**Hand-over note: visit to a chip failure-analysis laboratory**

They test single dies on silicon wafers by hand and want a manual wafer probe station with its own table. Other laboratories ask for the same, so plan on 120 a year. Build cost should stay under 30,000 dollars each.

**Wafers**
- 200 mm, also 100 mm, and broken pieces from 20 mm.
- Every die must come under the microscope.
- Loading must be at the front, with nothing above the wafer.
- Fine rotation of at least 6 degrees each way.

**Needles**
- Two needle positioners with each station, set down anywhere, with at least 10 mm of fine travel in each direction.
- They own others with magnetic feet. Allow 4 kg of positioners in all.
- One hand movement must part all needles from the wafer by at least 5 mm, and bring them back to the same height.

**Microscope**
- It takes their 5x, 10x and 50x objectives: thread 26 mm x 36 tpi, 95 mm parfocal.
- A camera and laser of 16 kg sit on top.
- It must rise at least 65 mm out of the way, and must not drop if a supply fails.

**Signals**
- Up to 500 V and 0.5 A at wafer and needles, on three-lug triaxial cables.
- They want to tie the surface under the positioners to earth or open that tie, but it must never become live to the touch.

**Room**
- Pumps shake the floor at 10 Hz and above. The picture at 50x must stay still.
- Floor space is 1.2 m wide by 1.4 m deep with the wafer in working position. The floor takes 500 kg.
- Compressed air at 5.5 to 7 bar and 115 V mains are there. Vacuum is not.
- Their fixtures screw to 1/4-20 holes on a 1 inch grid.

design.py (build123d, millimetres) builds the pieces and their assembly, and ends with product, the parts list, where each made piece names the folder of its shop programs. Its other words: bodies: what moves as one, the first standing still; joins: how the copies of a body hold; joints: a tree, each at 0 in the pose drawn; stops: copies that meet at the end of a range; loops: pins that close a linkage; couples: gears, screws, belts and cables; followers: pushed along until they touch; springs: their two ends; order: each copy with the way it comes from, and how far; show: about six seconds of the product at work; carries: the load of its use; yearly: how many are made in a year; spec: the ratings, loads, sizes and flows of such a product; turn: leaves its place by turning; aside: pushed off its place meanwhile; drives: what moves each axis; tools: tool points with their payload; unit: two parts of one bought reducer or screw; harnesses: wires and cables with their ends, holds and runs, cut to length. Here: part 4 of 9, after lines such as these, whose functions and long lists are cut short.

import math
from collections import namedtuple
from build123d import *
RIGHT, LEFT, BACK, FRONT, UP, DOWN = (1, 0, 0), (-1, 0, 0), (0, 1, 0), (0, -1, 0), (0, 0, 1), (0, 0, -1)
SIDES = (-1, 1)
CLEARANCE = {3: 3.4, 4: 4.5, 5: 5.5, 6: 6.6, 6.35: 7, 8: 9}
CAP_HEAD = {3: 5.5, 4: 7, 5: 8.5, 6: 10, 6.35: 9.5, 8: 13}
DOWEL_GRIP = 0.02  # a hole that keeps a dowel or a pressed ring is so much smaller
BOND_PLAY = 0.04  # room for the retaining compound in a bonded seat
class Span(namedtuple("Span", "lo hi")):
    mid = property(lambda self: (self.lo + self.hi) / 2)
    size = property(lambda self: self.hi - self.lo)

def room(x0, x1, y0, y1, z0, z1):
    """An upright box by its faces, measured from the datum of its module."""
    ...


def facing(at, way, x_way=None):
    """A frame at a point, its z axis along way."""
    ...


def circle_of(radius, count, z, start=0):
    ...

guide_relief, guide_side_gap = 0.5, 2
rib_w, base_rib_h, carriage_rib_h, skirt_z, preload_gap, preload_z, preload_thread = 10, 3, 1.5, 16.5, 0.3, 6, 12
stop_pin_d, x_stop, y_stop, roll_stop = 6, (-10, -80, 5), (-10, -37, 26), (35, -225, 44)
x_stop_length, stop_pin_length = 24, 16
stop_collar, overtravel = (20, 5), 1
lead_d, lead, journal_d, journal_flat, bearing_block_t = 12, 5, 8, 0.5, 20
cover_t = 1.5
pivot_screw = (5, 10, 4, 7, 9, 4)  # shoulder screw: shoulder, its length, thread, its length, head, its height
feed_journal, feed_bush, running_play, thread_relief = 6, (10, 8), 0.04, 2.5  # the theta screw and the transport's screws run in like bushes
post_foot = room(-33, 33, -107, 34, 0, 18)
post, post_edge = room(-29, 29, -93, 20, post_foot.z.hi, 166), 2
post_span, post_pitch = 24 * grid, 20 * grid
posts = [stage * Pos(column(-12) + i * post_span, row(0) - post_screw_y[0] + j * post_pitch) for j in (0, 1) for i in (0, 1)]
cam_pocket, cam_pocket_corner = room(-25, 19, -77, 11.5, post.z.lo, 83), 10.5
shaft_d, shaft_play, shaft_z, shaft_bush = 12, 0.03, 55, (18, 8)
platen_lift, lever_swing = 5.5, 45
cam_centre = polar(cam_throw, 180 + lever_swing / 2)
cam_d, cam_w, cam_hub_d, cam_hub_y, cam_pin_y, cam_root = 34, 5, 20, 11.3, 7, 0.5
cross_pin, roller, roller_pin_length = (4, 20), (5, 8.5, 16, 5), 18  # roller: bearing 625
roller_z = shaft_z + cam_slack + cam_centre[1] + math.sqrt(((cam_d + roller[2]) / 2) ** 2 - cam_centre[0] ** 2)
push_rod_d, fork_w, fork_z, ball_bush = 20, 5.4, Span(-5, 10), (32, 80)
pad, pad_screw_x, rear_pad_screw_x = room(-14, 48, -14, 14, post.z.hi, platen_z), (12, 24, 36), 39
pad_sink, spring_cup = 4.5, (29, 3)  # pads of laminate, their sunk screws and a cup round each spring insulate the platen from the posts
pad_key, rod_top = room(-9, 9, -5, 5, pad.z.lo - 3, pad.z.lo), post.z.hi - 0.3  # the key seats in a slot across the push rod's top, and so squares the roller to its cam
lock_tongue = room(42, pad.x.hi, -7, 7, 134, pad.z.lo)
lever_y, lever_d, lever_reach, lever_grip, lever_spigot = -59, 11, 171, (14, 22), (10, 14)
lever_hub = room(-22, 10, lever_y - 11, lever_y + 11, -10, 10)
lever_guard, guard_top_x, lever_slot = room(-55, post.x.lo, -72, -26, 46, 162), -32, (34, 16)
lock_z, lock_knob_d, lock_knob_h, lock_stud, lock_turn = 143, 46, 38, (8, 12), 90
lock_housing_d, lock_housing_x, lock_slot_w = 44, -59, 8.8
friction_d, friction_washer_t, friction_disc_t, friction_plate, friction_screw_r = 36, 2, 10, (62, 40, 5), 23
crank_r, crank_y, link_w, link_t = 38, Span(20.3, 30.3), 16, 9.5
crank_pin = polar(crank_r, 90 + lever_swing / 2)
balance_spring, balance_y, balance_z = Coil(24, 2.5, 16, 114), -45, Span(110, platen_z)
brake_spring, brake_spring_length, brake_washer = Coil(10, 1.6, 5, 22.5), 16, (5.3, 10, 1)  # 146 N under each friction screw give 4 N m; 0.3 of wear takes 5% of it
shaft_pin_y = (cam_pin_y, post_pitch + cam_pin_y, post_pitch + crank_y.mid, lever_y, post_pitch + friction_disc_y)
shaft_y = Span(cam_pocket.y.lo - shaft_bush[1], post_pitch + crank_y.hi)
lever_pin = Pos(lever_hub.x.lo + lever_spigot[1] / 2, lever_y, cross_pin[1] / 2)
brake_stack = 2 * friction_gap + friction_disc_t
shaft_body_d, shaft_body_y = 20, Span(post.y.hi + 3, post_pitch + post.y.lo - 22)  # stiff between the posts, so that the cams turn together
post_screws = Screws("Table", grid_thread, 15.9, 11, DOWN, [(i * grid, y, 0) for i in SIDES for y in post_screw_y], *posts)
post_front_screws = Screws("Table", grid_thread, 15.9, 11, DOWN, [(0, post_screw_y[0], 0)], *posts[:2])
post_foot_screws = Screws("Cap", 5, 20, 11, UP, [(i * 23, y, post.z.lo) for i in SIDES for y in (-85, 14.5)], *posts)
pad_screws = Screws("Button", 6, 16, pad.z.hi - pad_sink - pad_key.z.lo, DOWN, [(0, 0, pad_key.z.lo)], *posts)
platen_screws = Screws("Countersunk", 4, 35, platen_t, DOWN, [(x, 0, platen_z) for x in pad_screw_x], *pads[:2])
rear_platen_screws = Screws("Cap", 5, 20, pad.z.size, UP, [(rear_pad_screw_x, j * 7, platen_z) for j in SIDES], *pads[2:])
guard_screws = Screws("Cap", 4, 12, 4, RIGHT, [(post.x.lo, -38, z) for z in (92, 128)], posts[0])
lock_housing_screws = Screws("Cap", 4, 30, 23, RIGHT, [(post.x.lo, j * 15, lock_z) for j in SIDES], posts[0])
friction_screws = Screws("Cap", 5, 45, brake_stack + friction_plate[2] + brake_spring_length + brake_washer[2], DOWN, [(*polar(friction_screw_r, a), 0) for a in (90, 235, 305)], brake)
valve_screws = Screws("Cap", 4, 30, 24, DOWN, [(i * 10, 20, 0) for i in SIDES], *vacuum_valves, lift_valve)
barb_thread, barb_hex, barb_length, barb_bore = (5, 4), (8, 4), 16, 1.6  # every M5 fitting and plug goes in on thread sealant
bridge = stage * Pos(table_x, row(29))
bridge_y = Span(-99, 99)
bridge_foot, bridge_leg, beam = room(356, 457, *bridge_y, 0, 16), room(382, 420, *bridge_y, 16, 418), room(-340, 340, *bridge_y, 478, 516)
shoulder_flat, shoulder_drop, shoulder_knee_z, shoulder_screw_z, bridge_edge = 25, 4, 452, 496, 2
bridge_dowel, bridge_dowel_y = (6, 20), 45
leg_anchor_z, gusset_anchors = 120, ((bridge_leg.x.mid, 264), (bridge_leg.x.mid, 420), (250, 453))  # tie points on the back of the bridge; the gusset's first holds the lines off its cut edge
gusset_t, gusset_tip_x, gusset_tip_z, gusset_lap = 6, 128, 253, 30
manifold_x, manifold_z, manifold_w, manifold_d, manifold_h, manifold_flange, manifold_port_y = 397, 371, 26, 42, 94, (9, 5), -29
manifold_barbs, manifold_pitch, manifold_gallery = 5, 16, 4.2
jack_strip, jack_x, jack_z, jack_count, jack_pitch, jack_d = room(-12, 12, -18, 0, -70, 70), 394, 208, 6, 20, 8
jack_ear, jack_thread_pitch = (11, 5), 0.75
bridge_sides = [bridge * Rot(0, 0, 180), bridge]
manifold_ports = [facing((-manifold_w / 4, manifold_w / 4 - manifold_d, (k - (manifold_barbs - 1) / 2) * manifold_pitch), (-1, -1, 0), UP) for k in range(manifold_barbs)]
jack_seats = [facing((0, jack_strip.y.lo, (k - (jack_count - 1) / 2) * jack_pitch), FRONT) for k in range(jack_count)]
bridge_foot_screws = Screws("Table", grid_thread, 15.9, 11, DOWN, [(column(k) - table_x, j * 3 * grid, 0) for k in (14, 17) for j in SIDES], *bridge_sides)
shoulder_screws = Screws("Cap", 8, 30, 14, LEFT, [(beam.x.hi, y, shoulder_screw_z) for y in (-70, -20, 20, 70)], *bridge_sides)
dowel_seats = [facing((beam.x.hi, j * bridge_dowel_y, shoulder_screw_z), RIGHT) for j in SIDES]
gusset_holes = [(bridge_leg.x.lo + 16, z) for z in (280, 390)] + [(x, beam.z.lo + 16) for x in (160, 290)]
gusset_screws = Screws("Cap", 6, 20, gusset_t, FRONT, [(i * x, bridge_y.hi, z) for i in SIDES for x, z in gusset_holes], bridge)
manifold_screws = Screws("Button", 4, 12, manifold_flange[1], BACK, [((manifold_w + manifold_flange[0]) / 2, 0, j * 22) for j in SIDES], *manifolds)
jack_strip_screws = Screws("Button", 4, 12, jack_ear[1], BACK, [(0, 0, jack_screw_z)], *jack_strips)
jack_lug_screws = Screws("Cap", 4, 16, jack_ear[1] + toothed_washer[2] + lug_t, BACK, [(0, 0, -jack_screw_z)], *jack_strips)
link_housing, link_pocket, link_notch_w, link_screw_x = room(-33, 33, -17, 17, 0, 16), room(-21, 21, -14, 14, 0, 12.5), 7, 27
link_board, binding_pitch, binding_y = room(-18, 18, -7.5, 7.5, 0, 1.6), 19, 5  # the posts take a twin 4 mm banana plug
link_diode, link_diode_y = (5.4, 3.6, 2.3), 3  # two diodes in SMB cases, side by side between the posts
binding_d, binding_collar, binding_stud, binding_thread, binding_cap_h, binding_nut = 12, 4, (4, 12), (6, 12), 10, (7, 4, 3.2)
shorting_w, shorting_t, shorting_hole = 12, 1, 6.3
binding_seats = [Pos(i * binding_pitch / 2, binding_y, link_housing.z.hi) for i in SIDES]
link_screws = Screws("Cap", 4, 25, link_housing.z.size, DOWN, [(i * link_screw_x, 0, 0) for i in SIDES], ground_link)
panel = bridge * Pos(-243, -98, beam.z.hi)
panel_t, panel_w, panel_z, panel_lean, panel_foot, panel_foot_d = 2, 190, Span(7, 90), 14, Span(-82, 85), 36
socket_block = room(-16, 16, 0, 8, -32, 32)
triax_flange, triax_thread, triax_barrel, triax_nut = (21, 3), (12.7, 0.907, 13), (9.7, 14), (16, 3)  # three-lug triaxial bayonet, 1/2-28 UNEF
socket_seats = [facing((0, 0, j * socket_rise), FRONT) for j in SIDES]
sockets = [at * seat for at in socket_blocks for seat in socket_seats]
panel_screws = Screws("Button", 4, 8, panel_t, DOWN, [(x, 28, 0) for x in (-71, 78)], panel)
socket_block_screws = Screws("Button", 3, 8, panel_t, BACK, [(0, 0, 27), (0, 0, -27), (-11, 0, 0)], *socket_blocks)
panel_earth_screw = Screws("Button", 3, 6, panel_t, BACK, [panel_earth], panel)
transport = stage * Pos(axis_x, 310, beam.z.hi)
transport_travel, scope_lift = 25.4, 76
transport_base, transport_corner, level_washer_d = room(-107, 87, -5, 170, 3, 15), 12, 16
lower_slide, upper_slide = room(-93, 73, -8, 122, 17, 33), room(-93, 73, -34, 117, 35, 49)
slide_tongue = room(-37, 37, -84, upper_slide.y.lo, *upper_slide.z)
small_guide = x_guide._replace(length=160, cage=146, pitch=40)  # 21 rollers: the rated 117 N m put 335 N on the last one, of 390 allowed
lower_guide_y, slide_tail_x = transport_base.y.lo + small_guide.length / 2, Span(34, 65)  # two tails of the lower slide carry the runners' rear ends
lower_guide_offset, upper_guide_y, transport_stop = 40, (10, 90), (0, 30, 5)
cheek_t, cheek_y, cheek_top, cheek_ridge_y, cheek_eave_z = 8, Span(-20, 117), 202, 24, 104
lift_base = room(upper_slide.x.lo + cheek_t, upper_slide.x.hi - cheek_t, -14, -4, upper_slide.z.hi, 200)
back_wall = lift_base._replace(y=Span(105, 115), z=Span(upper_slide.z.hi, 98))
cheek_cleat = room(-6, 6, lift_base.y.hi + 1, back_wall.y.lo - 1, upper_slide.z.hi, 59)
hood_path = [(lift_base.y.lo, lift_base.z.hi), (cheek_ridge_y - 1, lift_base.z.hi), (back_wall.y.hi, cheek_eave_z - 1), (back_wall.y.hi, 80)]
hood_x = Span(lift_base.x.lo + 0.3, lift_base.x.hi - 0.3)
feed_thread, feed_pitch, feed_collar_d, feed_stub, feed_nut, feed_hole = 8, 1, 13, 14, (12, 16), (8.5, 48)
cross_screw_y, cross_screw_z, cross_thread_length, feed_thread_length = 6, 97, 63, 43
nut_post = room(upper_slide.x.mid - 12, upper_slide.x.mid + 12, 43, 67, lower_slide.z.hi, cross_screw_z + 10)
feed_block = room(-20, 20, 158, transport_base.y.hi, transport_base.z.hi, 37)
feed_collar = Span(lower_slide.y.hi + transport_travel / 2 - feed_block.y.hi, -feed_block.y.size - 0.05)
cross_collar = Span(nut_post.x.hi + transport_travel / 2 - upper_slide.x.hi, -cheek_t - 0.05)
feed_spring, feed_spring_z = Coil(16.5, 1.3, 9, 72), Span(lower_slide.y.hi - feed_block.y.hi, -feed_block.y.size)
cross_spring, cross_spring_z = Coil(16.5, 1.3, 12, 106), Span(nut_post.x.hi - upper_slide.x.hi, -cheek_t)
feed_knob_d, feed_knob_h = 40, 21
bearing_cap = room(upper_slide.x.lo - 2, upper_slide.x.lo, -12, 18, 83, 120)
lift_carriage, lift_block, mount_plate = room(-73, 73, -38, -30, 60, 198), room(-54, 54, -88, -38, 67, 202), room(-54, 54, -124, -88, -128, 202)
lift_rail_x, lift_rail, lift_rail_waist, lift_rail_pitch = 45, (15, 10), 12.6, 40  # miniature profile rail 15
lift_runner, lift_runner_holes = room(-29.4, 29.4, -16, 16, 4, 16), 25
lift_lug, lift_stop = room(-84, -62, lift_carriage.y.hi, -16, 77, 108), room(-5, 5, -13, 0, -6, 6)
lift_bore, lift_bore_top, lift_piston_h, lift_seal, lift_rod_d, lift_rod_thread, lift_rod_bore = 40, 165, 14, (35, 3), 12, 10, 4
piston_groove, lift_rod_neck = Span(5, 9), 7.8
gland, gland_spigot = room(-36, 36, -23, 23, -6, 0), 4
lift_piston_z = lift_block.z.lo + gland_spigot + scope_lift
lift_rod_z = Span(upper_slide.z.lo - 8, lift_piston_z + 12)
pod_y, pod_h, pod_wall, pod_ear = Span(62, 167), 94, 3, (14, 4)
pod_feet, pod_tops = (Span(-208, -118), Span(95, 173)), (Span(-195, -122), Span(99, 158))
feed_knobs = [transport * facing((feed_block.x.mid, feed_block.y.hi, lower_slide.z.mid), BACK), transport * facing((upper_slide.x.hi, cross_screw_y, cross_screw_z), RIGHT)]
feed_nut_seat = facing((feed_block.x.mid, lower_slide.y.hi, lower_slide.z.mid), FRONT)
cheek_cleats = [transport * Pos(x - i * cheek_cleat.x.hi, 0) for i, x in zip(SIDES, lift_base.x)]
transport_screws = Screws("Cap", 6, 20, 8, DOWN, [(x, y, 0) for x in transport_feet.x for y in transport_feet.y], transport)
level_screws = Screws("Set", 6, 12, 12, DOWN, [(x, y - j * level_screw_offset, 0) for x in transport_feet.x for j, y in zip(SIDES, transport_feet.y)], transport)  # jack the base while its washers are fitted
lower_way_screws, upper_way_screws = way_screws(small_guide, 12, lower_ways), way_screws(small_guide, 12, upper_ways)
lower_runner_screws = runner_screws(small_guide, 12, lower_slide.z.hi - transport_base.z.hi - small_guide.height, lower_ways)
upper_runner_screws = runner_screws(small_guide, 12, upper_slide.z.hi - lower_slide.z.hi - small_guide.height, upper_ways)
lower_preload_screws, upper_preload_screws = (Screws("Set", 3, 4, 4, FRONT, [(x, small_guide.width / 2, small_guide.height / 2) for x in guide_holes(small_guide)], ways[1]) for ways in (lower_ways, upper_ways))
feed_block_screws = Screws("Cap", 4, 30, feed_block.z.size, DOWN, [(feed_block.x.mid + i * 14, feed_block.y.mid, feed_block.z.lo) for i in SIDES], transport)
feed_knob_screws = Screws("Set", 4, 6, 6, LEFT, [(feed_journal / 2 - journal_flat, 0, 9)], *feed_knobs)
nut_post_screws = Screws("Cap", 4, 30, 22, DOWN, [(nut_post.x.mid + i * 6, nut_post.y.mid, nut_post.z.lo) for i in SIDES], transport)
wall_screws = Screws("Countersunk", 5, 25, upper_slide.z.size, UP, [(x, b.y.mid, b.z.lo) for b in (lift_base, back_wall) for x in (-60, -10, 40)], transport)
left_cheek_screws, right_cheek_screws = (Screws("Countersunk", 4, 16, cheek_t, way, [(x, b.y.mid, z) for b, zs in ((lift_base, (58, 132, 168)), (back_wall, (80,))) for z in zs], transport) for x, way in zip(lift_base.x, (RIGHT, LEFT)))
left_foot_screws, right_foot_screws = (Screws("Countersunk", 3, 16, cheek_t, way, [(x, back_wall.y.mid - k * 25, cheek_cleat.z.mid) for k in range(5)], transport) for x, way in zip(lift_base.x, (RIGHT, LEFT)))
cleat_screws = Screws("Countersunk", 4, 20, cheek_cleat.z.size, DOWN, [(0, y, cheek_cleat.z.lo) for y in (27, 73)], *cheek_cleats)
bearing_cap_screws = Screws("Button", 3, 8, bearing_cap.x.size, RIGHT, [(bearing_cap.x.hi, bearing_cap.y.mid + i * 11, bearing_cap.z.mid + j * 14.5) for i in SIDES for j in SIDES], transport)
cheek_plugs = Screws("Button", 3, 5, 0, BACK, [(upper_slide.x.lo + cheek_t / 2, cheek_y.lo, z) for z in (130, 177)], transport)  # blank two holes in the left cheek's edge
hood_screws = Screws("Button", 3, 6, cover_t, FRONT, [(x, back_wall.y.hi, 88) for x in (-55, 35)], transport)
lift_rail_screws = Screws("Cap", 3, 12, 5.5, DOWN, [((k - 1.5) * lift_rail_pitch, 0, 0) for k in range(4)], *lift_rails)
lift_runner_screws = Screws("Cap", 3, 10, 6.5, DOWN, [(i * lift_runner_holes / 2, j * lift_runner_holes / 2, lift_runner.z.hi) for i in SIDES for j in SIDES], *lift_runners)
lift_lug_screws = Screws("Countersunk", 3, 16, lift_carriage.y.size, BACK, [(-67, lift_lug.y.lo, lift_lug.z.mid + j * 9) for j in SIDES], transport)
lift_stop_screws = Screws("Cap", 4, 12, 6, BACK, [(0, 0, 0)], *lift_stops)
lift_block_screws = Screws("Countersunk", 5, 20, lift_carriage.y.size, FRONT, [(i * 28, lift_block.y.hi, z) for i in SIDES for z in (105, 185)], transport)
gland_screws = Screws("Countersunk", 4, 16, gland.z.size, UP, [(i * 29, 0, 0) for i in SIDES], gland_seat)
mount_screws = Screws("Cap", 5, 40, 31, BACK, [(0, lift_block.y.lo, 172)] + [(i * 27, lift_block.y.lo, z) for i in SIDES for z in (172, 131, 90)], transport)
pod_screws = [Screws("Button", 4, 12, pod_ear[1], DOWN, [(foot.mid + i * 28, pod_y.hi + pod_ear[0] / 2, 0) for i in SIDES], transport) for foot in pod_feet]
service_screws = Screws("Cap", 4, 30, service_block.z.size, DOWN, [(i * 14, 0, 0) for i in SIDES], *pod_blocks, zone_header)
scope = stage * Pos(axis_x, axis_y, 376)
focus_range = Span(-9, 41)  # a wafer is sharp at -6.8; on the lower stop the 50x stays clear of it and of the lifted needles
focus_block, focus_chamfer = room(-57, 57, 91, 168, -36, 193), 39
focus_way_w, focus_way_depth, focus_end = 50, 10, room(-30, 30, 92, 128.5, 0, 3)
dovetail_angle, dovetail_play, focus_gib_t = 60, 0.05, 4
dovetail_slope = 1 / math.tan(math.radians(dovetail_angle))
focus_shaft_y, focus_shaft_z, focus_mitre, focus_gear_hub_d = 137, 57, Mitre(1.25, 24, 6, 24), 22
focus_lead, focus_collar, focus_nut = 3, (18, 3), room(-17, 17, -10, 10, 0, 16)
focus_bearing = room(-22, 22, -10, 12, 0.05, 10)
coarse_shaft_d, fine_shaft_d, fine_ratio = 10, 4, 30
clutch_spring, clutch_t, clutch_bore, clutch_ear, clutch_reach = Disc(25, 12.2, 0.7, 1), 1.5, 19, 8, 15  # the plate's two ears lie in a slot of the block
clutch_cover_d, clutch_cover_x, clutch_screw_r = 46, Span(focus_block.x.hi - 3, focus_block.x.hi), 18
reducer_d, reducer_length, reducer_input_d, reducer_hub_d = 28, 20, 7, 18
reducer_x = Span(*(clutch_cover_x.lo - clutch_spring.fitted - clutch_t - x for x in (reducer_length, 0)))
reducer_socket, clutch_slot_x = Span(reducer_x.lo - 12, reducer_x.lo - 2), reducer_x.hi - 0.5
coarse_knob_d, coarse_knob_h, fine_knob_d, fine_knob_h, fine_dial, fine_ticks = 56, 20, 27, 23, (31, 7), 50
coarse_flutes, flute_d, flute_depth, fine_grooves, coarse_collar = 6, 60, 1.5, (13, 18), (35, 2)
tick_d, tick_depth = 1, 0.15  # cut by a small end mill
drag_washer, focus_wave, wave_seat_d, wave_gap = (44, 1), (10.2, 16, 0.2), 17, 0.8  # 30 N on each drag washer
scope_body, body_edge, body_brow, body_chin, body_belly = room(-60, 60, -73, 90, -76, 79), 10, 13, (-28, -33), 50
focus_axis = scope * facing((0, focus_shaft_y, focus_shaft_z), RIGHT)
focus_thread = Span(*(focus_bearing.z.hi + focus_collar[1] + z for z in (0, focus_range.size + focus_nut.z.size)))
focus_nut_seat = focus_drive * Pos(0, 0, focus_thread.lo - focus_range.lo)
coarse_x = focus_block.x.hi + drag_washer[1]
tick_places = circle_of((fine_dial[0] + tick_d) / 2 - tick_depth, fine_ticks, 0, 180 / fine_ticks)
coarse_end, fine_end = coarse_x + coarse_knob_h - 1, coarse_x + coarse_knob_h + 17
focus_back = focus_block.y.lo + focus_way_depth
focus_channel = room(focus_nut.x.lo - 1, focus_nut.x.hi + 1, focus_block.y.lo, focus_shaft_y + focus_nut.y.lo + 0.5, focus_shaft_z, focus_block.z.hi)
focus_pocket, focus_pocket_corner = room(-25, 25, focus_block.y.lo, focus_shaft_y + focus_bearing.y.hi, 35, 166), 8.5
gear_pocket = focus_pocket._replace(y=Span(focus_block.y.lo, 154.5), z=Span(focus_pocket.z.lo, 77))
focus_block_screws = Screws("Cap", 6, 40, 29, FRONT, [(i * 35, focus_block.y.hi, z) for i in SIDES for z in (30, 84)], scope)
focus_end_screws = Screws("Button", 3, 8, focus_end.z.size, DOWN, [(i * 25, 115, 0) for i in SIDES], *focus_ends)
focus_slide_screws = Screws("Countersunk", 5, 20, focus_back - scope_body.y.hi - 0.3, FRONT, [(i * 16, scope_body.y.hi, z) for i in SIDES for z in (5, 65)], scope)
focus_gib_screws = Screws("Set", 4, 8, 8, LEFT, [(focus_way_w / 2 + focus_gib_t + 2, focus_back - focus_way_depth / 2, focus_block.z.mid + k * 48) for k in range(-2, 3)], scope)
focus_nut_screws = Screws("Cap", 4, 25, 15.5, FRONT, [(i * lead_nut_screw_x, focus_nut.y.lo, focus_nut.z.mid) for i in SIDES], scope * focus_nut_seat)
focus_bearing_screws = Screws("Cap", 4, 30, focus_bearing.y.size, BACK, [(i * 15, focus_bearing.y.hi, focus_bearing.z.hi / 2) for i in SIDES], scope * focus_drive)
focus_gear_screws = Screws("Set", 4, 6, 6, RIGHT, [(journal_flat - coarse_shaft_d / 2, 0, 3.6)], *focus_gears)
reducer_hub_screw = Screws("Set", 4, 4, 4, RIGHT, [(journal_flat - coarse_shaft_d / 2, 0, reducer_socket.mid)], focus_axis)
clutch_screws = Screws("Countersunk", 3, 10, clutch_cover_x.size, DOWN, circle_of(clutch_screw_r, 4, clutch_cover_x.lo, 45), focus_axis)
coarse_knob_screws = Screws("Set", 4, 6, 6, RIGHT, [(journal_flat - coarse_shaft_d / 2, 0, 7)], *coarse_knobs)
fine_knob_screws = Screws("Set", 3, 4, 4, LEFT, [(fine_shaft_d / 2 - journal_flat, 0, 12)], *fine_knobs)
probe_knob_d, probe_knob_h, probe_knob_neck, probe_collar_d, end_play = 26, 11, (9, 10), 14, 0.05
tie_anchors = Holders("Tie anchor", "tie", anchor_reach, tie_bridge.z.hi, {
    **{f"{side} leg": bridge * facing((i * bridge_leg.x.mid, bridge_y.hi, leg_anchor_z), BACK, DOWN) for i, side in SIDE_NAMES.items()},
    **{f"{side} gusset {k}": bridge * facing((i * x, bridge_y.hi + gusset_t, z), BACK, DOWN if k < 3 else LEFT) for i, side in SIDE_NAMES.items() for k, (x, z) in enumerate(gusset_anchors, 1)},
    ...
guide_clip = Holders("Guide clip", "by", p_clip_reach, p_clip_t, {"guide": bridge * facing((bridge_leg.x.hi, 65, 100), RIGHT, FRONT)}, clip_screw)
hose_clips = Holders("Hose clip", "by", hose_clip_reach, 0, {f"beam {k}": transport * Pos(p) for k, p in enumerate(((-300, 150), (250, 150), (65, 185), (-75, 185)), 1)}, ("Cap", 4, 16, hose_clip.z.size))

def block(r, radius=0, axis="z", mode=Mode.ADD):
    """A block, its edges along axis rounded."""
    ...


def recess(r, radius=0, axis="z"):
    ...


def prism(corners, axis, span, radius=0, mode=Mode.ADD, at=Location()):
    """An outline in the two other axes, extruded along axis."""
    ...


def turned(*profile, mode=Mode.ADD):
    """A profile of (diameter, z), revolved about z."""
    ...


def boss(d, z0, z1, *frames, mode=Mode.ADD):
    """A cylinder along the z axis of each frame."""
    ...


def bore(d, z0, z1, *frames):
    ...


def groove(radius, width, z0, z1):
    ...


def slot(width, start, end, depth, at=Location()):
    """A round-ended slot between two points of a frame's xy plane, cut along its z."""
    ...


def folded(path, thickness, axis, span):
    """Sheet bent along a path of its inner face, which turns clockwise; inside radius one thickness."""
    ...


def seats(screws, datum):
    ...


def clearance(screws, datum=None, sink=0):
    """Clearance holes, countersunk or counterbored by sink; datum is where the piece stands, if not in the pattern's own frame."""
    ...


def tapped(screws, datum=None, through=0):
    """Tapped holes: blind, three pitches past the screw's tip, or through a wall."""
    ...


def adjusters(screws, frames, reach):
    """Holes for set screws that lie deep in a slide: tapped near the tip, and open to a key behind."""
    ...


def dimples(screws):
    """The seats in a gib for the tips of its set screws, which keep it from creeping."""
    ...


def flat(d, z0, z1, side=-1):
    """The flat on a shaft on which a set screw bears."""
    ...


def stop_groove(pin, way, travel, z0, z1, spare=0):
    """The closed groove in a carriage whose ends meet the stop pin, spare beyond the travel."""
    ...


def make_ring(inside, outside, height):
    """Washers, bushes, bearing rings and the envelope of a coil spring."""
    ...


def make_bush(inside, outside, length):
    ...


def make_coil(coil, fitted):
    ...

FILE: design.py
def make_post_foot():
    with BuildPart() as foot:
        block(post_foot, post_edge)
        for screws in (post_screws, post_front_screws, post_foot_screws):
            clearance(screws, sink=post_foot.z.size)
    return foot.part


def make_post():
    with BuildPart() as pillar:
        block(post, post_edge)
        recess(cam_pocket, cam_pocket_corner)
        bore(ball_bush[0] + BOND_PLAY, post.z.hi - ball_bush[1], post.z.hi)
        bore(push_rod_d + 2, cam_pocket.z.hi - 1, post.z.hi)
        bore(shaft_bush[0], 0, post.y.hi, facing((0, 0, shaft_z), BACK))
        bore(spring_cup[0], balance_z.lo - spring_cup[1], post.z.hi, Pos(0, balance_y))
        tapped(post_foot_screws)
    return pillar.part


def make_front_post():
    with BuildPart() as pillar:
        add(make_post())
        bore(shaft_bush[0], shaft_y.lo - 2, 0, facing((0, 0, shaft_z), BACK))  # a second bush carries the shaft's end beyond the lever
    return pillar.part


def make_lever_post():
    with BuildPart() as pillar:
        add(make_front_post())
        slot(lever_d + 3, (lever_y, shaft_z), (lever_y, shaft_z + lever_slot[0]), lever_slot[1], facing((post.x.lo, 0, 0), RIGHT))
        tapped(guard_screws)
        tapped(lock_housing_screws)
    return pillar.part


def make_valve_post():
    with BuildPart() as pillar:
        add(make_front_post())
        tapped(valve_screws, posts[1])
    return pillar.part


def make_rear_post():
    with BuildPart() as pillar:
        add(make_post())
        bore(shaft_d + 1, post.y.lo, 0, facing((0, 0, shaft_z), BACK))
        tapped(friction_screws, posts[2])
    return pillar.part


def pinned(*ys):
    """The seat on the lift shaft, and its cross pins."""
    bore(shaft_d, *shaft_y, facing((0, 0, 0), BACK))
    bore(cross_pin[0], -crank_r, crank_r, *[Pos(0, y) for y in ys])


def make_lift_shaft():
    with BuildPart() as shaft:
        boss(shaft_d - shaft_play, *shaft_y, facing((0, 0, 0), BACK))
        chamfer(shaft.edges().filter_by(GeomType.CIRCLE), 0.5)
        boss(shaft_body_d, *shaft_body_y, facing((0, 0, 0), BACK))
        bore(cross_pin[0], -shaft_d, shaft_d, *[Pos(0, y) for y in shaft_pin_y])
    return shaft.part


def make_cam():
    with BuildPart() as cam:
        boss(cam_d, -cam_w / 2, cam_w / 2, facing((cam_centre[0], 0, cam_centre[1]), BACK))
        boss(cam_hub_d - 2, 0, cam_hub_y, facing((0, 0, 0), BACK))
        fillet(cam.edges().filter_by(GeomType.CIRCLE).group_by(Axis.Y)[1].sort_by(SortBy.RADIUS)[0], cam_root)
        pinned(cam_pin_y)
    return cam.part


def make_lever_hub():
    with BuildPart() as hub:
        block(lever_hub, 3, "y")
        bore(lever_spigot[0], lever_hub.x.lo, 0, facing((0, lever_y, 0), RIGHT))
        bore(cross_pin[0], -cross_pin[1], 0, lever_pin)
        pinned(lever_y)
    return hub.part


def make_lever():
    (socket, depth), (grip_d, grip), length = lever_spigot, lever_grip, lever_reach + lever_hub.x.lo
    with BuildPart() as lever:
        turned((0, -depth), (socket - 1, -depth), (socket - 0.02, 0.5 - depth), (socket - 0.02, 0), (lever_d, 0), (lever_d, length - 2 * grip), (grip_d, length - grip / 2), (grip_d, length), (0, length))
        fillet(lever.edges().filter_by(GeomType.CIRCLE).sort_by(Axis.Z)[-1], 4)
        bore(cross_pin[0], -socket, socket, facing((0, 0, -depth / 2), BACK))
    return lever.part


def make_lever_guard():
    r, swing = lever_guard, math.radians(lever_swing)
    lean = (guard_top_x - r.x.lo) / r.z.size
    top = (shaft_z + lever_d / 2 / math.cos(swing) + (lean * r.z.lo - r.x.lo) * math.tan(swing)) / (1 + lean * math.tan(swing))
    with BuildPart() as guard:
        prism([(r.x.lo, r.z.lo), (r.x.hi, r.z.lo), (r.x.hi, r.z.hi), (guard_top_x, r.z.hi)], "y", r.y)
        slot(lever_d + 1, (lever_y, shaft_z + 0.5), (lever_y, top - (lever_d + 1) / 2), r.x.size, facing((r.x.lo, 0, 0), RIGHT))  # its ends stop the lever
        clearance(guard_screws, sink=r.x.size)
    return guard.part


def make_lock_housing():
    axis = facing((0, 0, lock_z), RIGHT)
    with BuildPart() as housing:
        boss(lock_housing_d, lock_housing_x, post.x.lo, axis)
        slot(lock_slot_w, *[(0.1 - lock_tongue.x.lo - lock_slot_w / 2, y) for y in lock_tongue.y], lock_housing_d, Pos(0, 0, lock_tongue.z.lo - 1))
        bore(lock_stud[0], lock_housing_x, -lock_tongue.x.mid, axis)
        clearance(lock_housing_screws, sink=10)
    return housing.part


def make_lock_knob():
    thread, stud = lock_stud
    with BuildPart() as knob:
        turned((0, 0), (thread - 2, 0), (thread, 1), (thread, stud), (lock_knob_d - 3, stud), (lock_knob_d, stud + 1.5), (lock_knob_d, stud + lock_knob_h - 3), (lock_knob_d - 6, stud + lock_knob_h), (0, stud + lock_knob_h))
    return knob.part


def make_push_rod():
    with BuildPart() as rod:
        boss(push_rod_d - 0.02, roller_z + fork_z.lo, rod_top)
        chamfer(rod.edges().filter_by(GeomType.CIRCLE), 0.5)
        recess(room(-push_rod_d, push_rod_d, -fork_w / 2, fork_w / 2, roller_z + fork_z.lo, roller_z + fork_z.hi))
        recess(pad_key._replace(x=Span(-push_rod_d, push_rod_d)))
        bore(roller[0] - DOWEL_GRIP, -push_rod_d, push_rod_d, facing((0, 0, roller_z), BACK))
        tapped(pad_screws)
    return rod.part


def make_balance_spring():
    return make_coil(balance_spring, balance_z.size)


def make_spring_cup():
    with BuildPart() as cup:
        boss(spring_cup[0] - 0.2, -spring_cup[1], post.z.hi - balance_z.lo)
        bore(balance_spring.d + 1, 0, balance_z.size)
    return cup.part


def keyed_pad():
    block(pad)
    block(pad_key._replace(y=Span(pad_key.y.lo + running_play, pad_key.y.hi - running_play)), 2)
    clearance(pad_screws, sink=pad_sink)


def make_platen_pad():
    with BuildPart() as plate:
        keyed_pad()
        tapped(platen_screws, through=pad.z.size)
    return plate.part


def make_rear_pad():
    with BuildPart() as plate:
        keyed_pad()
        clearance(rear_platen_screws)
    return plate.part


def make_lock_pad():
    with BuildPart() as plate:
        add(make_platen_pad())
        block(lock_tongue)
    return plate.part


def make_friction_washer():
    return make_ring(shaft_d + 0.5, friction_d, friction_washer_t)


def make_friction_disc():
    with BuildPart() as disc:
        boss(friction_d, -friction_disc_t / 2, friction_disc_t / 2, facing((0, 0, 0), BACK))
        pinned(0)
    return disc.part


def make_friction_plate():
    d, flats, thickness = friction_plate
    with BuildPart() as plate:
        with BuildSketch(Plane.XY.offset(brake_stack)):
            Circle(d / 2)
            Rectangle(flats, d, mode=Mode.INTERSECT)
            Circle((shaft_d + 1) / 2, mode=Mode.SUBTRACT)
        extrude(amount=thickness)
        clearance(friction_screws)
    return plate.part


def make_brake_spring():
    return make_coil(brake_spring, brake_spring_length)


def make_crank():
    with BuildPart() as crank:
        with BuildSketch(Plane.XZ.offset(-crank_y.hi)):
            SlotCenterPoint(Vector(crank_pin) / 2, crank_pin, cam_hub_d)
        extrude(amount=crank_y.size)
        bore(pivot_screw[2], *crank_y, facing((crank_pin[0], 0, crank_pin[1]), BACK))
        pinned(crank_y.mid)
    return crank.part


def make_tie_link():
    with BuildPart() as link:
        with BuildSketch(Plane.XY.offset((pivot_screw[1] - link_t) / 2)):
            SlotCenterPoint((post_span / 2, 0), (post_span, 0), link_w)
        extrude(amount=link_t)
        bore(pivot_screw[0], 0, pivot_screw[1], Pos(0, 0), Pos(post_span, 0))
    return link.part


# ---- Bridge
def make_bridge_foot():
    with BuildPart() as foot:
        block(bridge_foot, 5)
        clearance(bridge_foot_screws, sink=bridge_foot.z.size)
    return foot.part


def make_bridge_leg(side):
    with BuildPart() as leg:
        block(bridge_leg, bridge_edge)
        for screws in (gusset_screws, manifold_screws, jack_strip_screws, jack_lug_screws, link_screws, tie_anchors.screws, guide_clip.screws):
            tapped(screws, bridge_sides[side])
    return leg.part


def make_left_bridge_leg():
    return make_bridge_leg(0)


def make_right_bridge_leg():
    return make_bridge_leg(1)


def make_shoulder():
    (inner, outer), foot, end, top = bridge_leg.x, bridge_leg.z.hi, beam.x.hi, beam.z.hi - shoulder_drop
    with BuildPart() as shoulder:
        prism([(inner, foot), (outer, foot), (outer, shoulder_knee_z), (end + shoulder_flat, top), (end, top), (end, beam.z.lo), (inner, beam.z.lo - (inner - end))], "y", bridge_y)
        clearance(shoulder_screws, sink=outer - end)
        bore(bridge_dowel[0], 0, bridge_dowel[1] / 2 + 2, *dowel_seats)
    return shoulder.part


def make_beam():
    with BuildPart() as bar:
        block(beam, bridge_edge, "x")
        bore(bridge_dowel[0] - DOWEL_GRIP, -bridge_dowel[1] / 2 - 2, 0, *[bridge.inverse() * side * at for side in bridge_sides for at in dowel_seats])
        for screws in (shoulder_screws, gusset_screws, panel_screws, transport_screws, *pod_screws, service_screws, hose_clips.screws, tie_anchors.screws):
            tapped(screws, bridge)
    return bar.part


def make_gusset():
    x, z = bridge_leg.x.lo, beam.z.lo
    with BuildPart() as gusset:
        prism([(x, gusset_tip_z), (x + gusset_lap, gusset_tip_z), (x + gusset_lap, shoulder_knee_z), (beam.x.hi + 20, z + gusset_lap), (gusset_tip_x, z + gusset_lap), (gusset_tip_x, z)], "y", (-gusset_t / 2, gusset_t / 2), 3)
        bore(CLEARANCE[gusset_screws.d], -gusset_t, gusset_t, *[facing((u, 0, v), BACK) for u, v in gusset_holes])
        bore(tie_anchors.screws.d, -gusset_t, gusset_t, *[facing((u, 0, v), BACK) for u, v in gusset_anchors])
    return gusset.part


def make_manifold():
    half, (flange, flange_t) = manifold_w / 2, manifold_flange
    with BuildPart() as manifold:
        prism([(-half, 0), (-half, half - manifold_d), (0, -manifold_d), (half, half - manifold_d), (half, -flange_t), (half + flange, -flange_t), (half + flange, 0)], "z", (-manifold_h / 2, manifold_h / 2))
        bore(manifold_gallery, -manifold_h, manifold_h, Pos(0, manifold_port_y))
        bore(barb_thread[0], -8, 0, *[facing((0, manifold_port_y, j * manifold_h / 2), (0, 0, j)) for j in SIDES])
        bore(barb_thread[0], -6, 0, *manifold_ports)
        bore(2.5, -9, 0, *manifold_ports)
        clearance(manifold_screws)
    return manifold.part


def make_jack_strip():
    with BuildPart() as strip:
        block(jack_strip)
        for j in SIDES:
            recess(room(*jack_strip.x, jack_strip.y.lo, -jack_ear[1], j * jack_strip.z.hi, j * (jack_strip.z.hi - jack_ear[0])))
        bore(jack_d, -jack_strip.y.size, 0, *jack_seats)
        clearance(jack_strip_screws)
        clearance(jack_lug_screws)
    return strip.part


def make_earth_jack():
    with BuildPart() as jack:
        turned((0, -15), (jack_d, -15), (jack_d, 0), (11, 0), (11, 3), (10, 4), (4, 4), (4, -13), (0, -13))  # takes a 4 mm banana plug
    return jack.part


def make_link_housing():
    with BuildPart() as housing:
        block(link_housing, 3)
        recess(link_pocket, 3.5)
        for seat in binding_seats:  # ways out for the wires
            recess(room(seat.position.X - link_notch_w / 2, seat.position.X + link_notch_w / 2, link_housing.y.lo, 0, *link_pocket.z))
        bore(binding_stud[0] + 0.1, -link_housing.z.size, 0, *binding_seats)
        clearance(link_screws)
    return housing.part


def make_diode_board():
    with BuildPart() as board:
        block(link_board)
        with Locations(*[(0, j * link_diode_y, link_board.z.hi + link_diode[2] / 2) for j in SIDES]):
            Box(*link_diode)
        bore(binding_stud[0] + 0.3, *link_board.z, *[Pos(i * binding_pitch / 2, 0) for i in SIDES])
    return board.part


def make_binding_post():
    thread, length = binding_thread
    with BuildPart() as terminal:
        boss(binding_stud[0], -binding_stud[1], 0)
        boss(binding_d, 0, binding_collar)
        boss(thread, binding_collar, binding_collar + length)
        bore(4, 2, binding_collar + length)
    return terminal.part


def make_post_cap():
    with BuildPart() as cap:
        boss(binding_d, 0, binding_cap_h)
        chamfer(cap.edges().sort_by(Axis.Z)[-1], 1)
        bore(binding_thread[0], 0, binding_cap_h)
    return cap.part


def make_shorting_strap():
    """Turns about one post, and hooks under the cap of the other."""
    with BuildPart() as shorting:
        with BuildSketch():
            with Locations((binding_pitch / 2, 0)):
                RectangleRounded(binding_pitch + shorting_w + 2, shorting_w, 3)
            Circle(shorting_hole / 2, mode=Mode.SUBTRACT)
            with BuildLine(mode=Mode.PRIVATE):
                swing = CenterArc((0, 0), binding_pitch, 0, -45)
            SlotArc(swing, shorting_hole, mode=Mode.SUBTRACT)
        extrude(amount=shorting_t)
    return shorting.part


def make_connector_panel():
    half = panel_w / 2
    with BuildPart() as sheet:
        prism([(-half, panel_z.lo), (half, panel_z.lo), (half + panel_lean, panel_z.hi), (panel_lean - half, panel_z.hi)], "y", (0, panel_t), 3)
        folded([(panel_foot_d, panel_t), (panel_t, panel_t), (panel_t, panel_z.lo + 1)], panel_t, "x", panel_foot)
        bore(triax_flange[0] + 0.5, 0, panel_t, *[panel.inverse() * at for at in sockets])
        clearance(socket_block_screws, panel)
        clearance(panel_screws)
        clearance(panel_earth_screw)
    return sheet.part


def make_socket_block():
    with BuildPart() as insulator:
        block(socket_block, 3, "y")
        bore(triax_thread[0] + 0.3, -socket_block.y.size, 0, *socket_seats)
        tapped(socket_block_screws, through=socket_block.y.size)
    return insulator.part


def make_triax_socket():
    (barrel, length), back = triax_barrel, -triax_thread[2]
    with BuildPart() as socket:
        boss(triax_flange[0], 0, triax_flange[1])
        boss(triax_thread[0], back, triax_flange[1] + 2)
        for mouth in (facing((0, 0, triax_flange[1] + length), UP), facing((0, 0, back - length + 2), DOWN)):
            boss(barrel, -length, 0, mouth)
            boss(2, 0, barrel / 2 + 0.8, *[mouth * Rot(0, 0, 90 + 120 * k) * facing((0, 0, -4), RIGHT) for k in range(3)])
            bore(8.3, -8, 0, mouth)
            boss(4.6, -8, -1.5, mouth)
            bore(1.4, -7, 0, mouth)
    return socket.part


# ---- Microscope transport and lift
def make_level_washer():
    return make_ring(CLEARANCE[transport_screws.d], level_washer_d, transport_base.z.lo)


def make_transport_base():
    with BuildPart() as base:
        block(transport_base, transport_corner)
        for i in SIDES:
            datum = lower_slide.x.mid + i * (lower_guide_offset - small_guide.width / 2)
            block(room(datum, datum - i * rib_w, transport_base.y.lo, lower_guide_y + small_guide.length / 2, transport_base.z.hi, transport_base.z.hi + carriage_rib_h))
        clearance(transport_screws, sink=transport_base.z.size)
        tapped(level_screws, through=transport_base.z.size)
        tapped(lower_way_screws, transport)
        tapped(feed_block_screws, through=transport_base.z.size)
        bore(stop_pin_d - DOWEL_GRIP, -transport_stop[2], stop_pin_length, Pos(transport_stop))
    return base.part


def make_lower_slide():
    half, end = small_guide.width / 2, lower_guide_y + small_guide.length / 2
    with BuildPart() as slide:
        block(lower_slide)
        for i in SIDES:
            block(room(*(lower_slide.x.mid + i * x for x in slide_tail_x), lower_slide.y.hi, end, *lower_slide.z))
        fillet(slide.edges().filter_by(Axis.Z).group_by(Axis.Y)[1].sort_by(Axis.X)[1:-1], 6.5)
        for i, y, gap in zip(SIDES, upper_guide_y, (0, preload_gap)):
            middle = lower_slide.x.mid + i * lower_guide_offset
            recess(room(middle - i * (half + guide_side_gap), middle + i * (half + gap), lower_slide.y.lo, end, lower_slide.z.lo, transport_base.z.hi + small_guide.height))
            block(room(*lower_slide.x, y - i * half, y - i * (half + rib_w), lower_slide.z.hi, lower_slide.z.hi + carriage_rib_h))
        adjusters(lower_preload_screws, seats(lower_preload_screws, transport), lower_guide_offset)
        stop_groove(transport_stop, BACK, (-transport_travel / 2, transport_travel / 2 + overtravel), lower_slide.z.lo, transport_stop[2] + stop_pin_length + 1)
        for d, depth in (feed_nut, feed_hole):
            bore(d, 0, depth, feed_nut_seat)
        clearance(lower_runner_screws, transport, lower_slide.z.size)
        tapped(upper_way_screws, transport)
        tapped(nut_post_screws)
    return slide.part


def make_upper_slide():
    half, reach = small_guide.width / 2, transport_travel / 2 + overtravel
    with BuildPart() as slide:
        block(upper_slide)
        block(slide_tongue)
        fillet(slide.edges().filter_by(Axis.Z).filter_by_position(Axis.X, *slide_tongue.x), 5.5)
        for j, y, gap in zip(SIDES, upper_guide_y, (0, preload_gap)):
            recess(room(*upper_slide.x, y - j * (half + guide_side_gap), y + j * (half + gap), upper_slide.z.lo, lower_slide.z.hi + small_guide.height))
        adjusters(upper_preload_screws, seats(upper_preload_screws, transport), lower_guide_offset)
        recess(room(nut_post.x.lo - reach, nut_post.x.hi + reach, nut_post.y.lo - 5, nut_post.y.hi + 5, *upper_slide.z), 4.5)
        bore(lift_rod_thread + 0.5, *upper_slide.z, Pos(0, lift_block.y.mid))
        clearance(upper_runner_screws, transport, upper_slide.z.size)
        clearance(wall_screws)
        tapped(cleat_screws, transport, upper_slide.z.size)
    return slide.part


def make_feed_nut():
    return make_bush(feed_thread, *feed_nut)  # knurled, pressed into the slide


def make_feed_block():
    with BuildPart() as support:
        block(feed_block)
        bore(feed_bush[0], -feed_block.y.size, 0, transport.inverse() * feed_knobs[0])
        clearance(feed_block_screws)
    return support.part


def make_feed_screw(collar, thread_length, length):
    with BuildPart() as screw:
        boss(feed_journal - running_play, -length, feed_stub)
        boss(feed_collar_d, *collar)
        boss(feed_thread, collar.lo - thread_length, collar.lo - thread_relief)
        flat(feed_journal, 4, feed_stub, 1)
    return screw.part


def make_transport_y_screw():
    return make_feed_screw(feed_collar, feed_thread_length, feed_thread_length)


def make_transport_x_screw():
    return make_feed_screw(cross_collar, cross_thread_length, upper_slide.x.size - 1)


def make_transport_y_spring():
    return make_coil(feed_spring, feed_spring_z.size)


def make_transport_x_spring():
    return make_coil(cross_spring, cross_spring_z.size)


def make_transport_knob():
    hub = feed_bush[0] - 0.2  # bears on the end of the oiled bush
    with BuildPart() as knob:
        turned((0, 0), (hub, 0), (hub, 2), (feed_knob_d - 2, 2), (feed_knob_d, 3), (feed_knob_d, feed_knob_h - 1.5), (feed_knob_d - 3, feed_knob_h), (0, feed_knob_h))
        bore(feed_journal, 0, feed_stub + 1)
        tapped(feed_knob_screws, through=feed_knob_d)
    return knob.part


def make_nut_post():
    r, nose = nut_post, cross_screw_y - 9
    with BuildPart() as arm:
        prism([(r.y.lo, r.z.lo), (r.y.hi, r.z.lo), (r.y.hi, r.z.hi), (nose, r.z.hi), (nose, r.z.hi - 20), (r.y.lo, r.z.hi - 20)], "x", r.x)
        fillet(arm.edges().filter_by(Axis.X).sort_by_distance((r.x.mid, r.y.lo, r.z.hi - 20))[0], 8.5)
        bore(feed_thread, *r.x, facing((0, cross_screw_y, cross_screw_z), RIGHT))
        clearance(nut_post_screws, sink=r.z.size)
    return arm.part


def make_lift_base():
    with BuildPart() as plate:
        block(lift_base)
        clearance(lift_runner_screws, transport, lift_base.y.size)
        tapped(lift_stop_screws, transport, lift_base.y.size)
        for screws in (wall_screws, left_cheek_screws, right_cheek_screws):
            tapped(screws)
    return plate.part


def make_back_wall():
    with BuildPart() as plate:
        block(back_wall)
        for screws in (wall_screws, left_cheek_screws, right_cheek_screws, left_foot_screws, right_foot_screws, hood_screws):
            tapped(screws)
    return plate.part


def make_cheek_cleat():
    with BuildPart() as cleat:
        block(cheek_cleat)
        clearance(cleat_screws)
        tapped(left_foot_screws, cheek_cleats[0], cheek_cleat.x.size)
    return cleat.part


def make_cheek(x, screws, foot_screws):
    with BuildPart() as cheek:
        prism([(cheek_y.lo, lift_base.z.lo), (cheek_y.hi, lift_base.z.lo), (cheek_y.hi, cheek_eave_z), (cheek_ridge_y, cheek_top), (cheek_y.lo, cheek_top)], "x", (x, x + cheek_t))
        bore(feed_bush[0], *upper_slide.x, facing((0, cross_screw_y, cross_screw_z), RIGHT))
        clearance(screws)
        clearance(foot_screws)
        tapped(bearing_cap_screws, through=cheek_t)
        tapped(cheek_plugs)
    return cheek.part


def make_left_cheek():
    return make_cheek(upper_slide.x.lo, left_cheek_screws, left_foot_screws)


def make_right_cheek():
    return make_cheek(lift_base.x.hi, right_cheek_screws, right_foot_screws)


def make_bearing_cap():
    with BuildPart() as cap:
        block(bearing_cap, 3, "x")
        clearance(bearing_cap_screws)
    return cap.part


def make_hood():
    with BuildPart() as hood:
        folded(hood_path, cover_t, "x", hood_x)
        clearance(hood_screws)
    return hood.part


def rail_profile(length, play=0.0, mode=Mode.ADD):
    w, waist, h = lift_rail[0] / 2 + play, lift_rail_waist / 2 + play, lift_rail[1]
    flank = [(w, 0), (w, 0.45 * h), (waist, 0.58 * h), (waist, 0.68 * h), (w, 0.8 * h), (w, h + play)]
    prism(flank + [(-y, z) for y, z in reversed(flank)], "x", (-length / 2, length / 2), mode=mode)

def make_lift_rail():
    with BuildPart() as rail:
        rail_profile(lift_carriage.z.size)
        clearance(lift_rail_screws, sink=lift_rail[1])
    return rail.part


def make_lift_runner():
    with BuildPart() as runner:
        block(lift_runner)
        rail_profile(lift_runner.x.size, 0.05, Mode.SUBTRACT)
        tapped(lift_runner_screws)
    return runner.part


def make_lift_carriage():
    with BuildPart() as plate:
        block(lift_carriage)
        tapped(lift_rail_screws, transport, lift_carriage.y.size)
        clearance(lift_lug_screws)
        clearance(lift_block_screws)
    return plate.part


def make_lift_lug():
    with BuildPart() as lug:
        block(lift_lug)
        tapped(lift_lug_screws)
    return lug.part


def make_lift_stop():
    with BuildPart() as stop:
        block(lift_stop)
        clearance(lift_stop_screws, sink=lift_stop.y.size)
    return stop.part


def make_lift_cylinder():
    with BuildPart() as barrel:
        block(lift_block)
        bore(lift_bore, lift_block.z.lo, lift_bore_top, Pos(0, lift_block.y.mid))
        chamfer(barrel.edges().filter_by(GeomType.CIRCLE).sort_by(Axis.Z)[0], 1)  # lead-in for the piston seal
        for screws in (lift_block_screws, gland_screws, mount_screws):
            tapped(screws, transport)
    return barrel.part


def make_lift_gland():
    with BuildPart() as plate:
        block(gland, 5)
        boss(lift_bore - 0.05, 0, gland_spigot)
        bore(lift_rod_d + 0.1, gland.z.lo, gland_spigot)
        bore(2, gland.z.lo, gland_spigot, Pos(0, 13))  # vents the room under the piston
        clearance(gland_screws)
    return plate.part


def make_lift_piston():
    with BuildPart() as piston:
        boss(lift_bore - 0.1, 0, lift_piston_h)
        groove(lift_bore / 2, lift_bore - lift_seal[0], *piston_groove)
        bore(lift_rod_thread, 0, lift_piston_h)
    return piston.part


def make_lift_rod():
    with BuildPart() as rod:
        boss(lift_rod_thread, *lift_rod_z)
        boss(lift_rod_d, upper_slide.z.hi, lift_piston_z)
        groove(lift_rod_thread / 2, lift_rod_thread - lift_rod_neck, lift_piston_z, lift_piston_z + thread_relief)  # the piston is screwed home on thread sealant
        bore(lift_rod_bore, *lift_rod_z)  # the air goes up through the rod
        bore(barb_thread[0], lift_rod_z.lo, lift_rod_z.lo + 7)
    return rod.part


def make_mount_plate():
    with BuildPart() as plate:
        block(mount_plate)
        clearance(mount_screws, sink=mount_plate.y.size)
        clearance(focus_block_screws, transport, mount_plate.y.size)
    return plate.part


def make_pod(side):
    foot, top, w = pod_feet[side], pod_tops[side], pod_wall
    with BuildPart() as pod:
        prism([(foot.lo, 0), (foot.hi, 0), (top.hi, pod_h), (top.lo, pod_h)], "y", pod_y)
        fillet(pod.edges().filter_by_position(Axis.Z, 1, pod_h), 2)
        prism([(foot.lo + w, 0), (foot.hi - w, 0), (top.hi - w, pod_h - w), (top.lo + w, pod_h - w)], "y", (pod_y.lo + w, pod_y.hi - w), mode=Mode.SUBTRACT)
        block(room(foot.lo + w, foot.hi - w, pod_y.hi, pod_y.hi + pod_ear[0], 0, pod_ear[1]))
        recess(room(top.mid - 16, top.mid + 16, pod_y.hi - w, pod_y.hi + pod_ear[0], 0, 14))  # way out for the hoses
        clearance(pod_screws[side])
    return pod.part


def make_left_pod():
    return make_pod(0)


def make_right_pod():
    return make_pod(1)


# ---- Microscope
def focus_flank(side, out=0.0, y=(scope_body.y.hi, focus_back)):
    """The two corners of a flank of the focus dovetail."""
    return [(side * (focus_way_w / 2 + out + (v - scope_body.y.hi) * dovetail_slope), v) for v in y]


def make_focus_block():
    with BuildPart() as body:
        block(focus_block)
        chamfer(body.edges().filter_by(Axis.X).group_by(Axis.Y)[-1], focus_chamfer)
        prism(focus_flank(1, dovetail_play + focus_gib_t) + focus_flank(-1, dovetail_play)[::-1], "z", focus_block.z, mode=Mode.SUBTRACT)
        adjusters(focus_gib_screws, focus_gib_screws.seats, focus_block.x.hi)
        recess(focus_channel)
        recess(focus_pocket, focus_pocket_corner, "y")
        recess(gear_pocket, focus_pocket_corner, "y")
        tapped(focus_bearing_screws, scope)
        bore(CAP_HEAD[focus_nut_screws.d] + 1, 0, focus_block.y.size, *seats(focus_nut_screws, scope))  # the way in for the nut's screws
        for d, start in ((coarse_shaft_d, focus_block.x.lo), (clutch_bore, 0), (reducer_d, reducer_x.lo - clutch_t), (clutch_cover_d, clutch_cover_x.lo)):
            bore(d, start, focus_block.x.hi, scope.inverse() * focus_axis)
        slot(clutch_ear, (-clutch_reach, 0), (clutch_reach, 0), clutch_cover_x.lo - clutch_slot_x, scope.inverse() * focus_axis * Pos(0, 0, clutch_slot_x))
        tapped(clutch_screws, scope)
        tapped(focus_block_screws)
        tapped(focus_end_screws, scope)
    return body.part


def focus_gib_section():
    y = (focus_block.y.lo + 0.2, focus_back - 0.2)
    return focus_flank(1, dovetail_play + focus_gib_t, y) + focus_flank(1, dovetail_play, y)[::-1]


def make_focus_gib():
    with BuildPart() as gib:
        prism(focus_gib_section(), "z", (focus_block.z.lo + 1, focus_block.z.hi - 1))
        dimples(focus_gib_screws)
    return gib.part


def make_focus_end_plate():
    with BuildPart() as plate:
        block(focus_end, 3)
        clearance(focus_end_screws)
    return plate.part


def make_focus_slide():
    length = Span(focus_block.z.lo - focus_range.lo + overtravel, focus_block.z.hi - focus_range.hi - overtravel)
    seat = focus_nut_seat.position
    with BuildPart() as slide:
        prism(focus_flank(1) + focus_flank(-1)[::-1], "z", length)
        block(room(*focus_nut.x, focus_back, seat.Y + focus_nut.y.lo, seat.Z, seat.Z + focus_nut.z.size))
        clearance(focus_slide_screws, sink=1)
        tapped(focus_nut_screws, scope)
    return slide.part


def make_focus_screw():
    (collar_d, collar_t), end = focus_collar, -focus_mitre.distance / 2
    with BuildPart() as screw:
        boss(coarse_shaft_d - running_play, end, focus_thread.lo)
        boss(lead_d, *focus_thread)
        for i, z in zip(SIDES, focus_thread):
            boss(collar_d, z, z + i * collar_t)
        flat(coarse_shaft_d, end, -1)
    return screw.part


def make_focus_nut():
    with BuildPart() as nut:
        block(focus_nut, 1)
        bore(lead_d + 0.1, *focus_nut.z)
        clearance(focus_nut_screws, sink=focus_nut.y.size)
    return nut.part


def make_focus_screw_block():
    with BuildPart() as support:
        block(focus_bearing)
        bore(coarse_shaft_d, *focus_bearing.z)
        clearance(focus_bearing_screws)
    return support.part


def make_focus_gear():
    with BuildPart() as gear:
        add(make_mitre_gear(focus_mitre, coarse_shaft_d, focus_gear_hub_d))
        tapped(focus_gear_screws, through=1)
    return gear.part


def make_coarse_shaft():
    with BuildPart() as shaft:
        boss(coarse_shaft_d - running_play, -coarse_end, reducer_socket.hi)
        bore(fine_shaft_d + 0.1, -coarse_end, reducer_socket.hi)
        for seat in ((-coarse_end, -coarse_x - 3), (-focus_mitre.distance, -focus_mitre.distance / 2), reducer_socket):
            flat(coarse_shaft_d, *seat)
    return shaft.part


def make_fine_shaft():
    with BuildPart() as shaft:
        boss(fine_shaft_d - running_play, -fine_end, fine_end)
        for seat in ((-fine_end, 10 - fine_end), (reducer_socket.hi, fine_end)):
            flat(fine_shaft_d, *seat, 1)
    return shaft.part


def make_reducer_case():
    with BuildPart() as case:
        boss(reducer_d - running_play, *reducer_x)
        bore(coarse_shaft_d, *reducer_x)
    return case.part


def make_clutch_washer():
    return make_ring(clutch_bore, reducer_d - 0.4, clutch_t)


def make_clutch_plate():
    with BuildPart() as plate:
        with BuildSketch():
            SlotCenterToCenter(2 * clutch_reach, clutch_ear - 0.4)
            Circle(clutch_bore / 2, mode=Mode.SUBTRACT)
        extrude(amount=clutch_t)
        add(make_clutch_washer())
    return plate.part


def make_clutch_cover():
    with BuildPart() as cover:
        boss(clutch_cover_d - 0.1, *clutch_cover_x)
        boss(clutch_spring.bore - 0.2, clutch_cover_x.lo - clutch_spring.fitted, clutch_cover_x.lo)  # centres the spring
        bore(coarse_shaft_d + 0.2, reducer_x.hi, clutch_cover_x.hi)
        clearance(clutch_screws)
    return cover.part


def make_reducer_output():
    with BuildPart() as sleeve:
        boss(reducer_hub_d, reducer_socket.lo, reducer_x.lo - 0.5)
        boss(coarse_shaft_d - running_play, reducer_socket.hi, coarse_end)
        bore(coarse_shaft_d, *reducer_socket)
        bore(fine_shaft_d + 0.1, reducer_socket.hi, coarse_end)
        bore(reducer_input_d + running_play, *reducer_x)
        flat(coarse_shaft_d, coarse_x + 3, coarse_end)
        tapped(reducer_hub_screw, through=reducer_hub_d)
    return sleeve.part


def make_reducer_input():
    with BuildPart() as sleeve:
        with BuildSketch(Plane.XY.offset(reducer_x.lo + end_play)):
            Circle(reducer_input_d / 2)
            Circle(fine_shaft_d / 2, mode=Mode.SUBTRACT)
            with Locations((fine_shaft_d / 2, 0)):
                Rectangle(2 * journal_flat - running_play, fine_shaft_d)
        extrude(amount=reducer_x.size - 2 * end_play)
    return sleeve.part


def make_drag_washer():
    return make_ring(coarse_shaft_d + 0.5, *drag_washer)


def make_coarse_knob():
    with BuildPart() as knob:
        turned((0, 0), (coarse_knob_d, 0), (coarse_knob_d, coarse_knob_h - 5), (coarse_knob_d - 6, coarse_knob_h - 3), (coarse_collar[0], coarse_knob_h - coarse_collar[1]), (coarse_collar[0], coarse_knob_h), (0, coarse_knob_h))
        bore(flute_d, 0, coarse_knob_h, *map(Pos, circle_of((coarse_knob_d + flute_d) / 2 - flute_depth, coarse_flutes, 0, 30)))
        bore(coarse_shaft_d, 0, coarse_knob_h)
        bore(wave_seat_d, 0, wave_gap)
        tapped(coarse_knob_screws, through=coarse_knob_d)
    return knob.part


def make_fine_knob():
    dial, dial_h = fine_dial
    with BuildPart() as knob:
        turned((0, 0), (dial, 0), (dial, dial_h), (fine_knob_d, dial_h + 1), (fine_knob_d, fine_knob_h - 1), (fine_knob_d - 2, fine_knob_h), (0, fine_knob_h))
        bore(tick_d, 0, dial_h / 2, *map(Pos, tick_places))
        for z in fine_grooves:
            groove(fine_knob_d / 2, 1, z, z + 1)
        bore(fine_shaft_d, 0, 18)
        tapped(fine_knob_screws, through=fine_knob_d)
    return knob.part
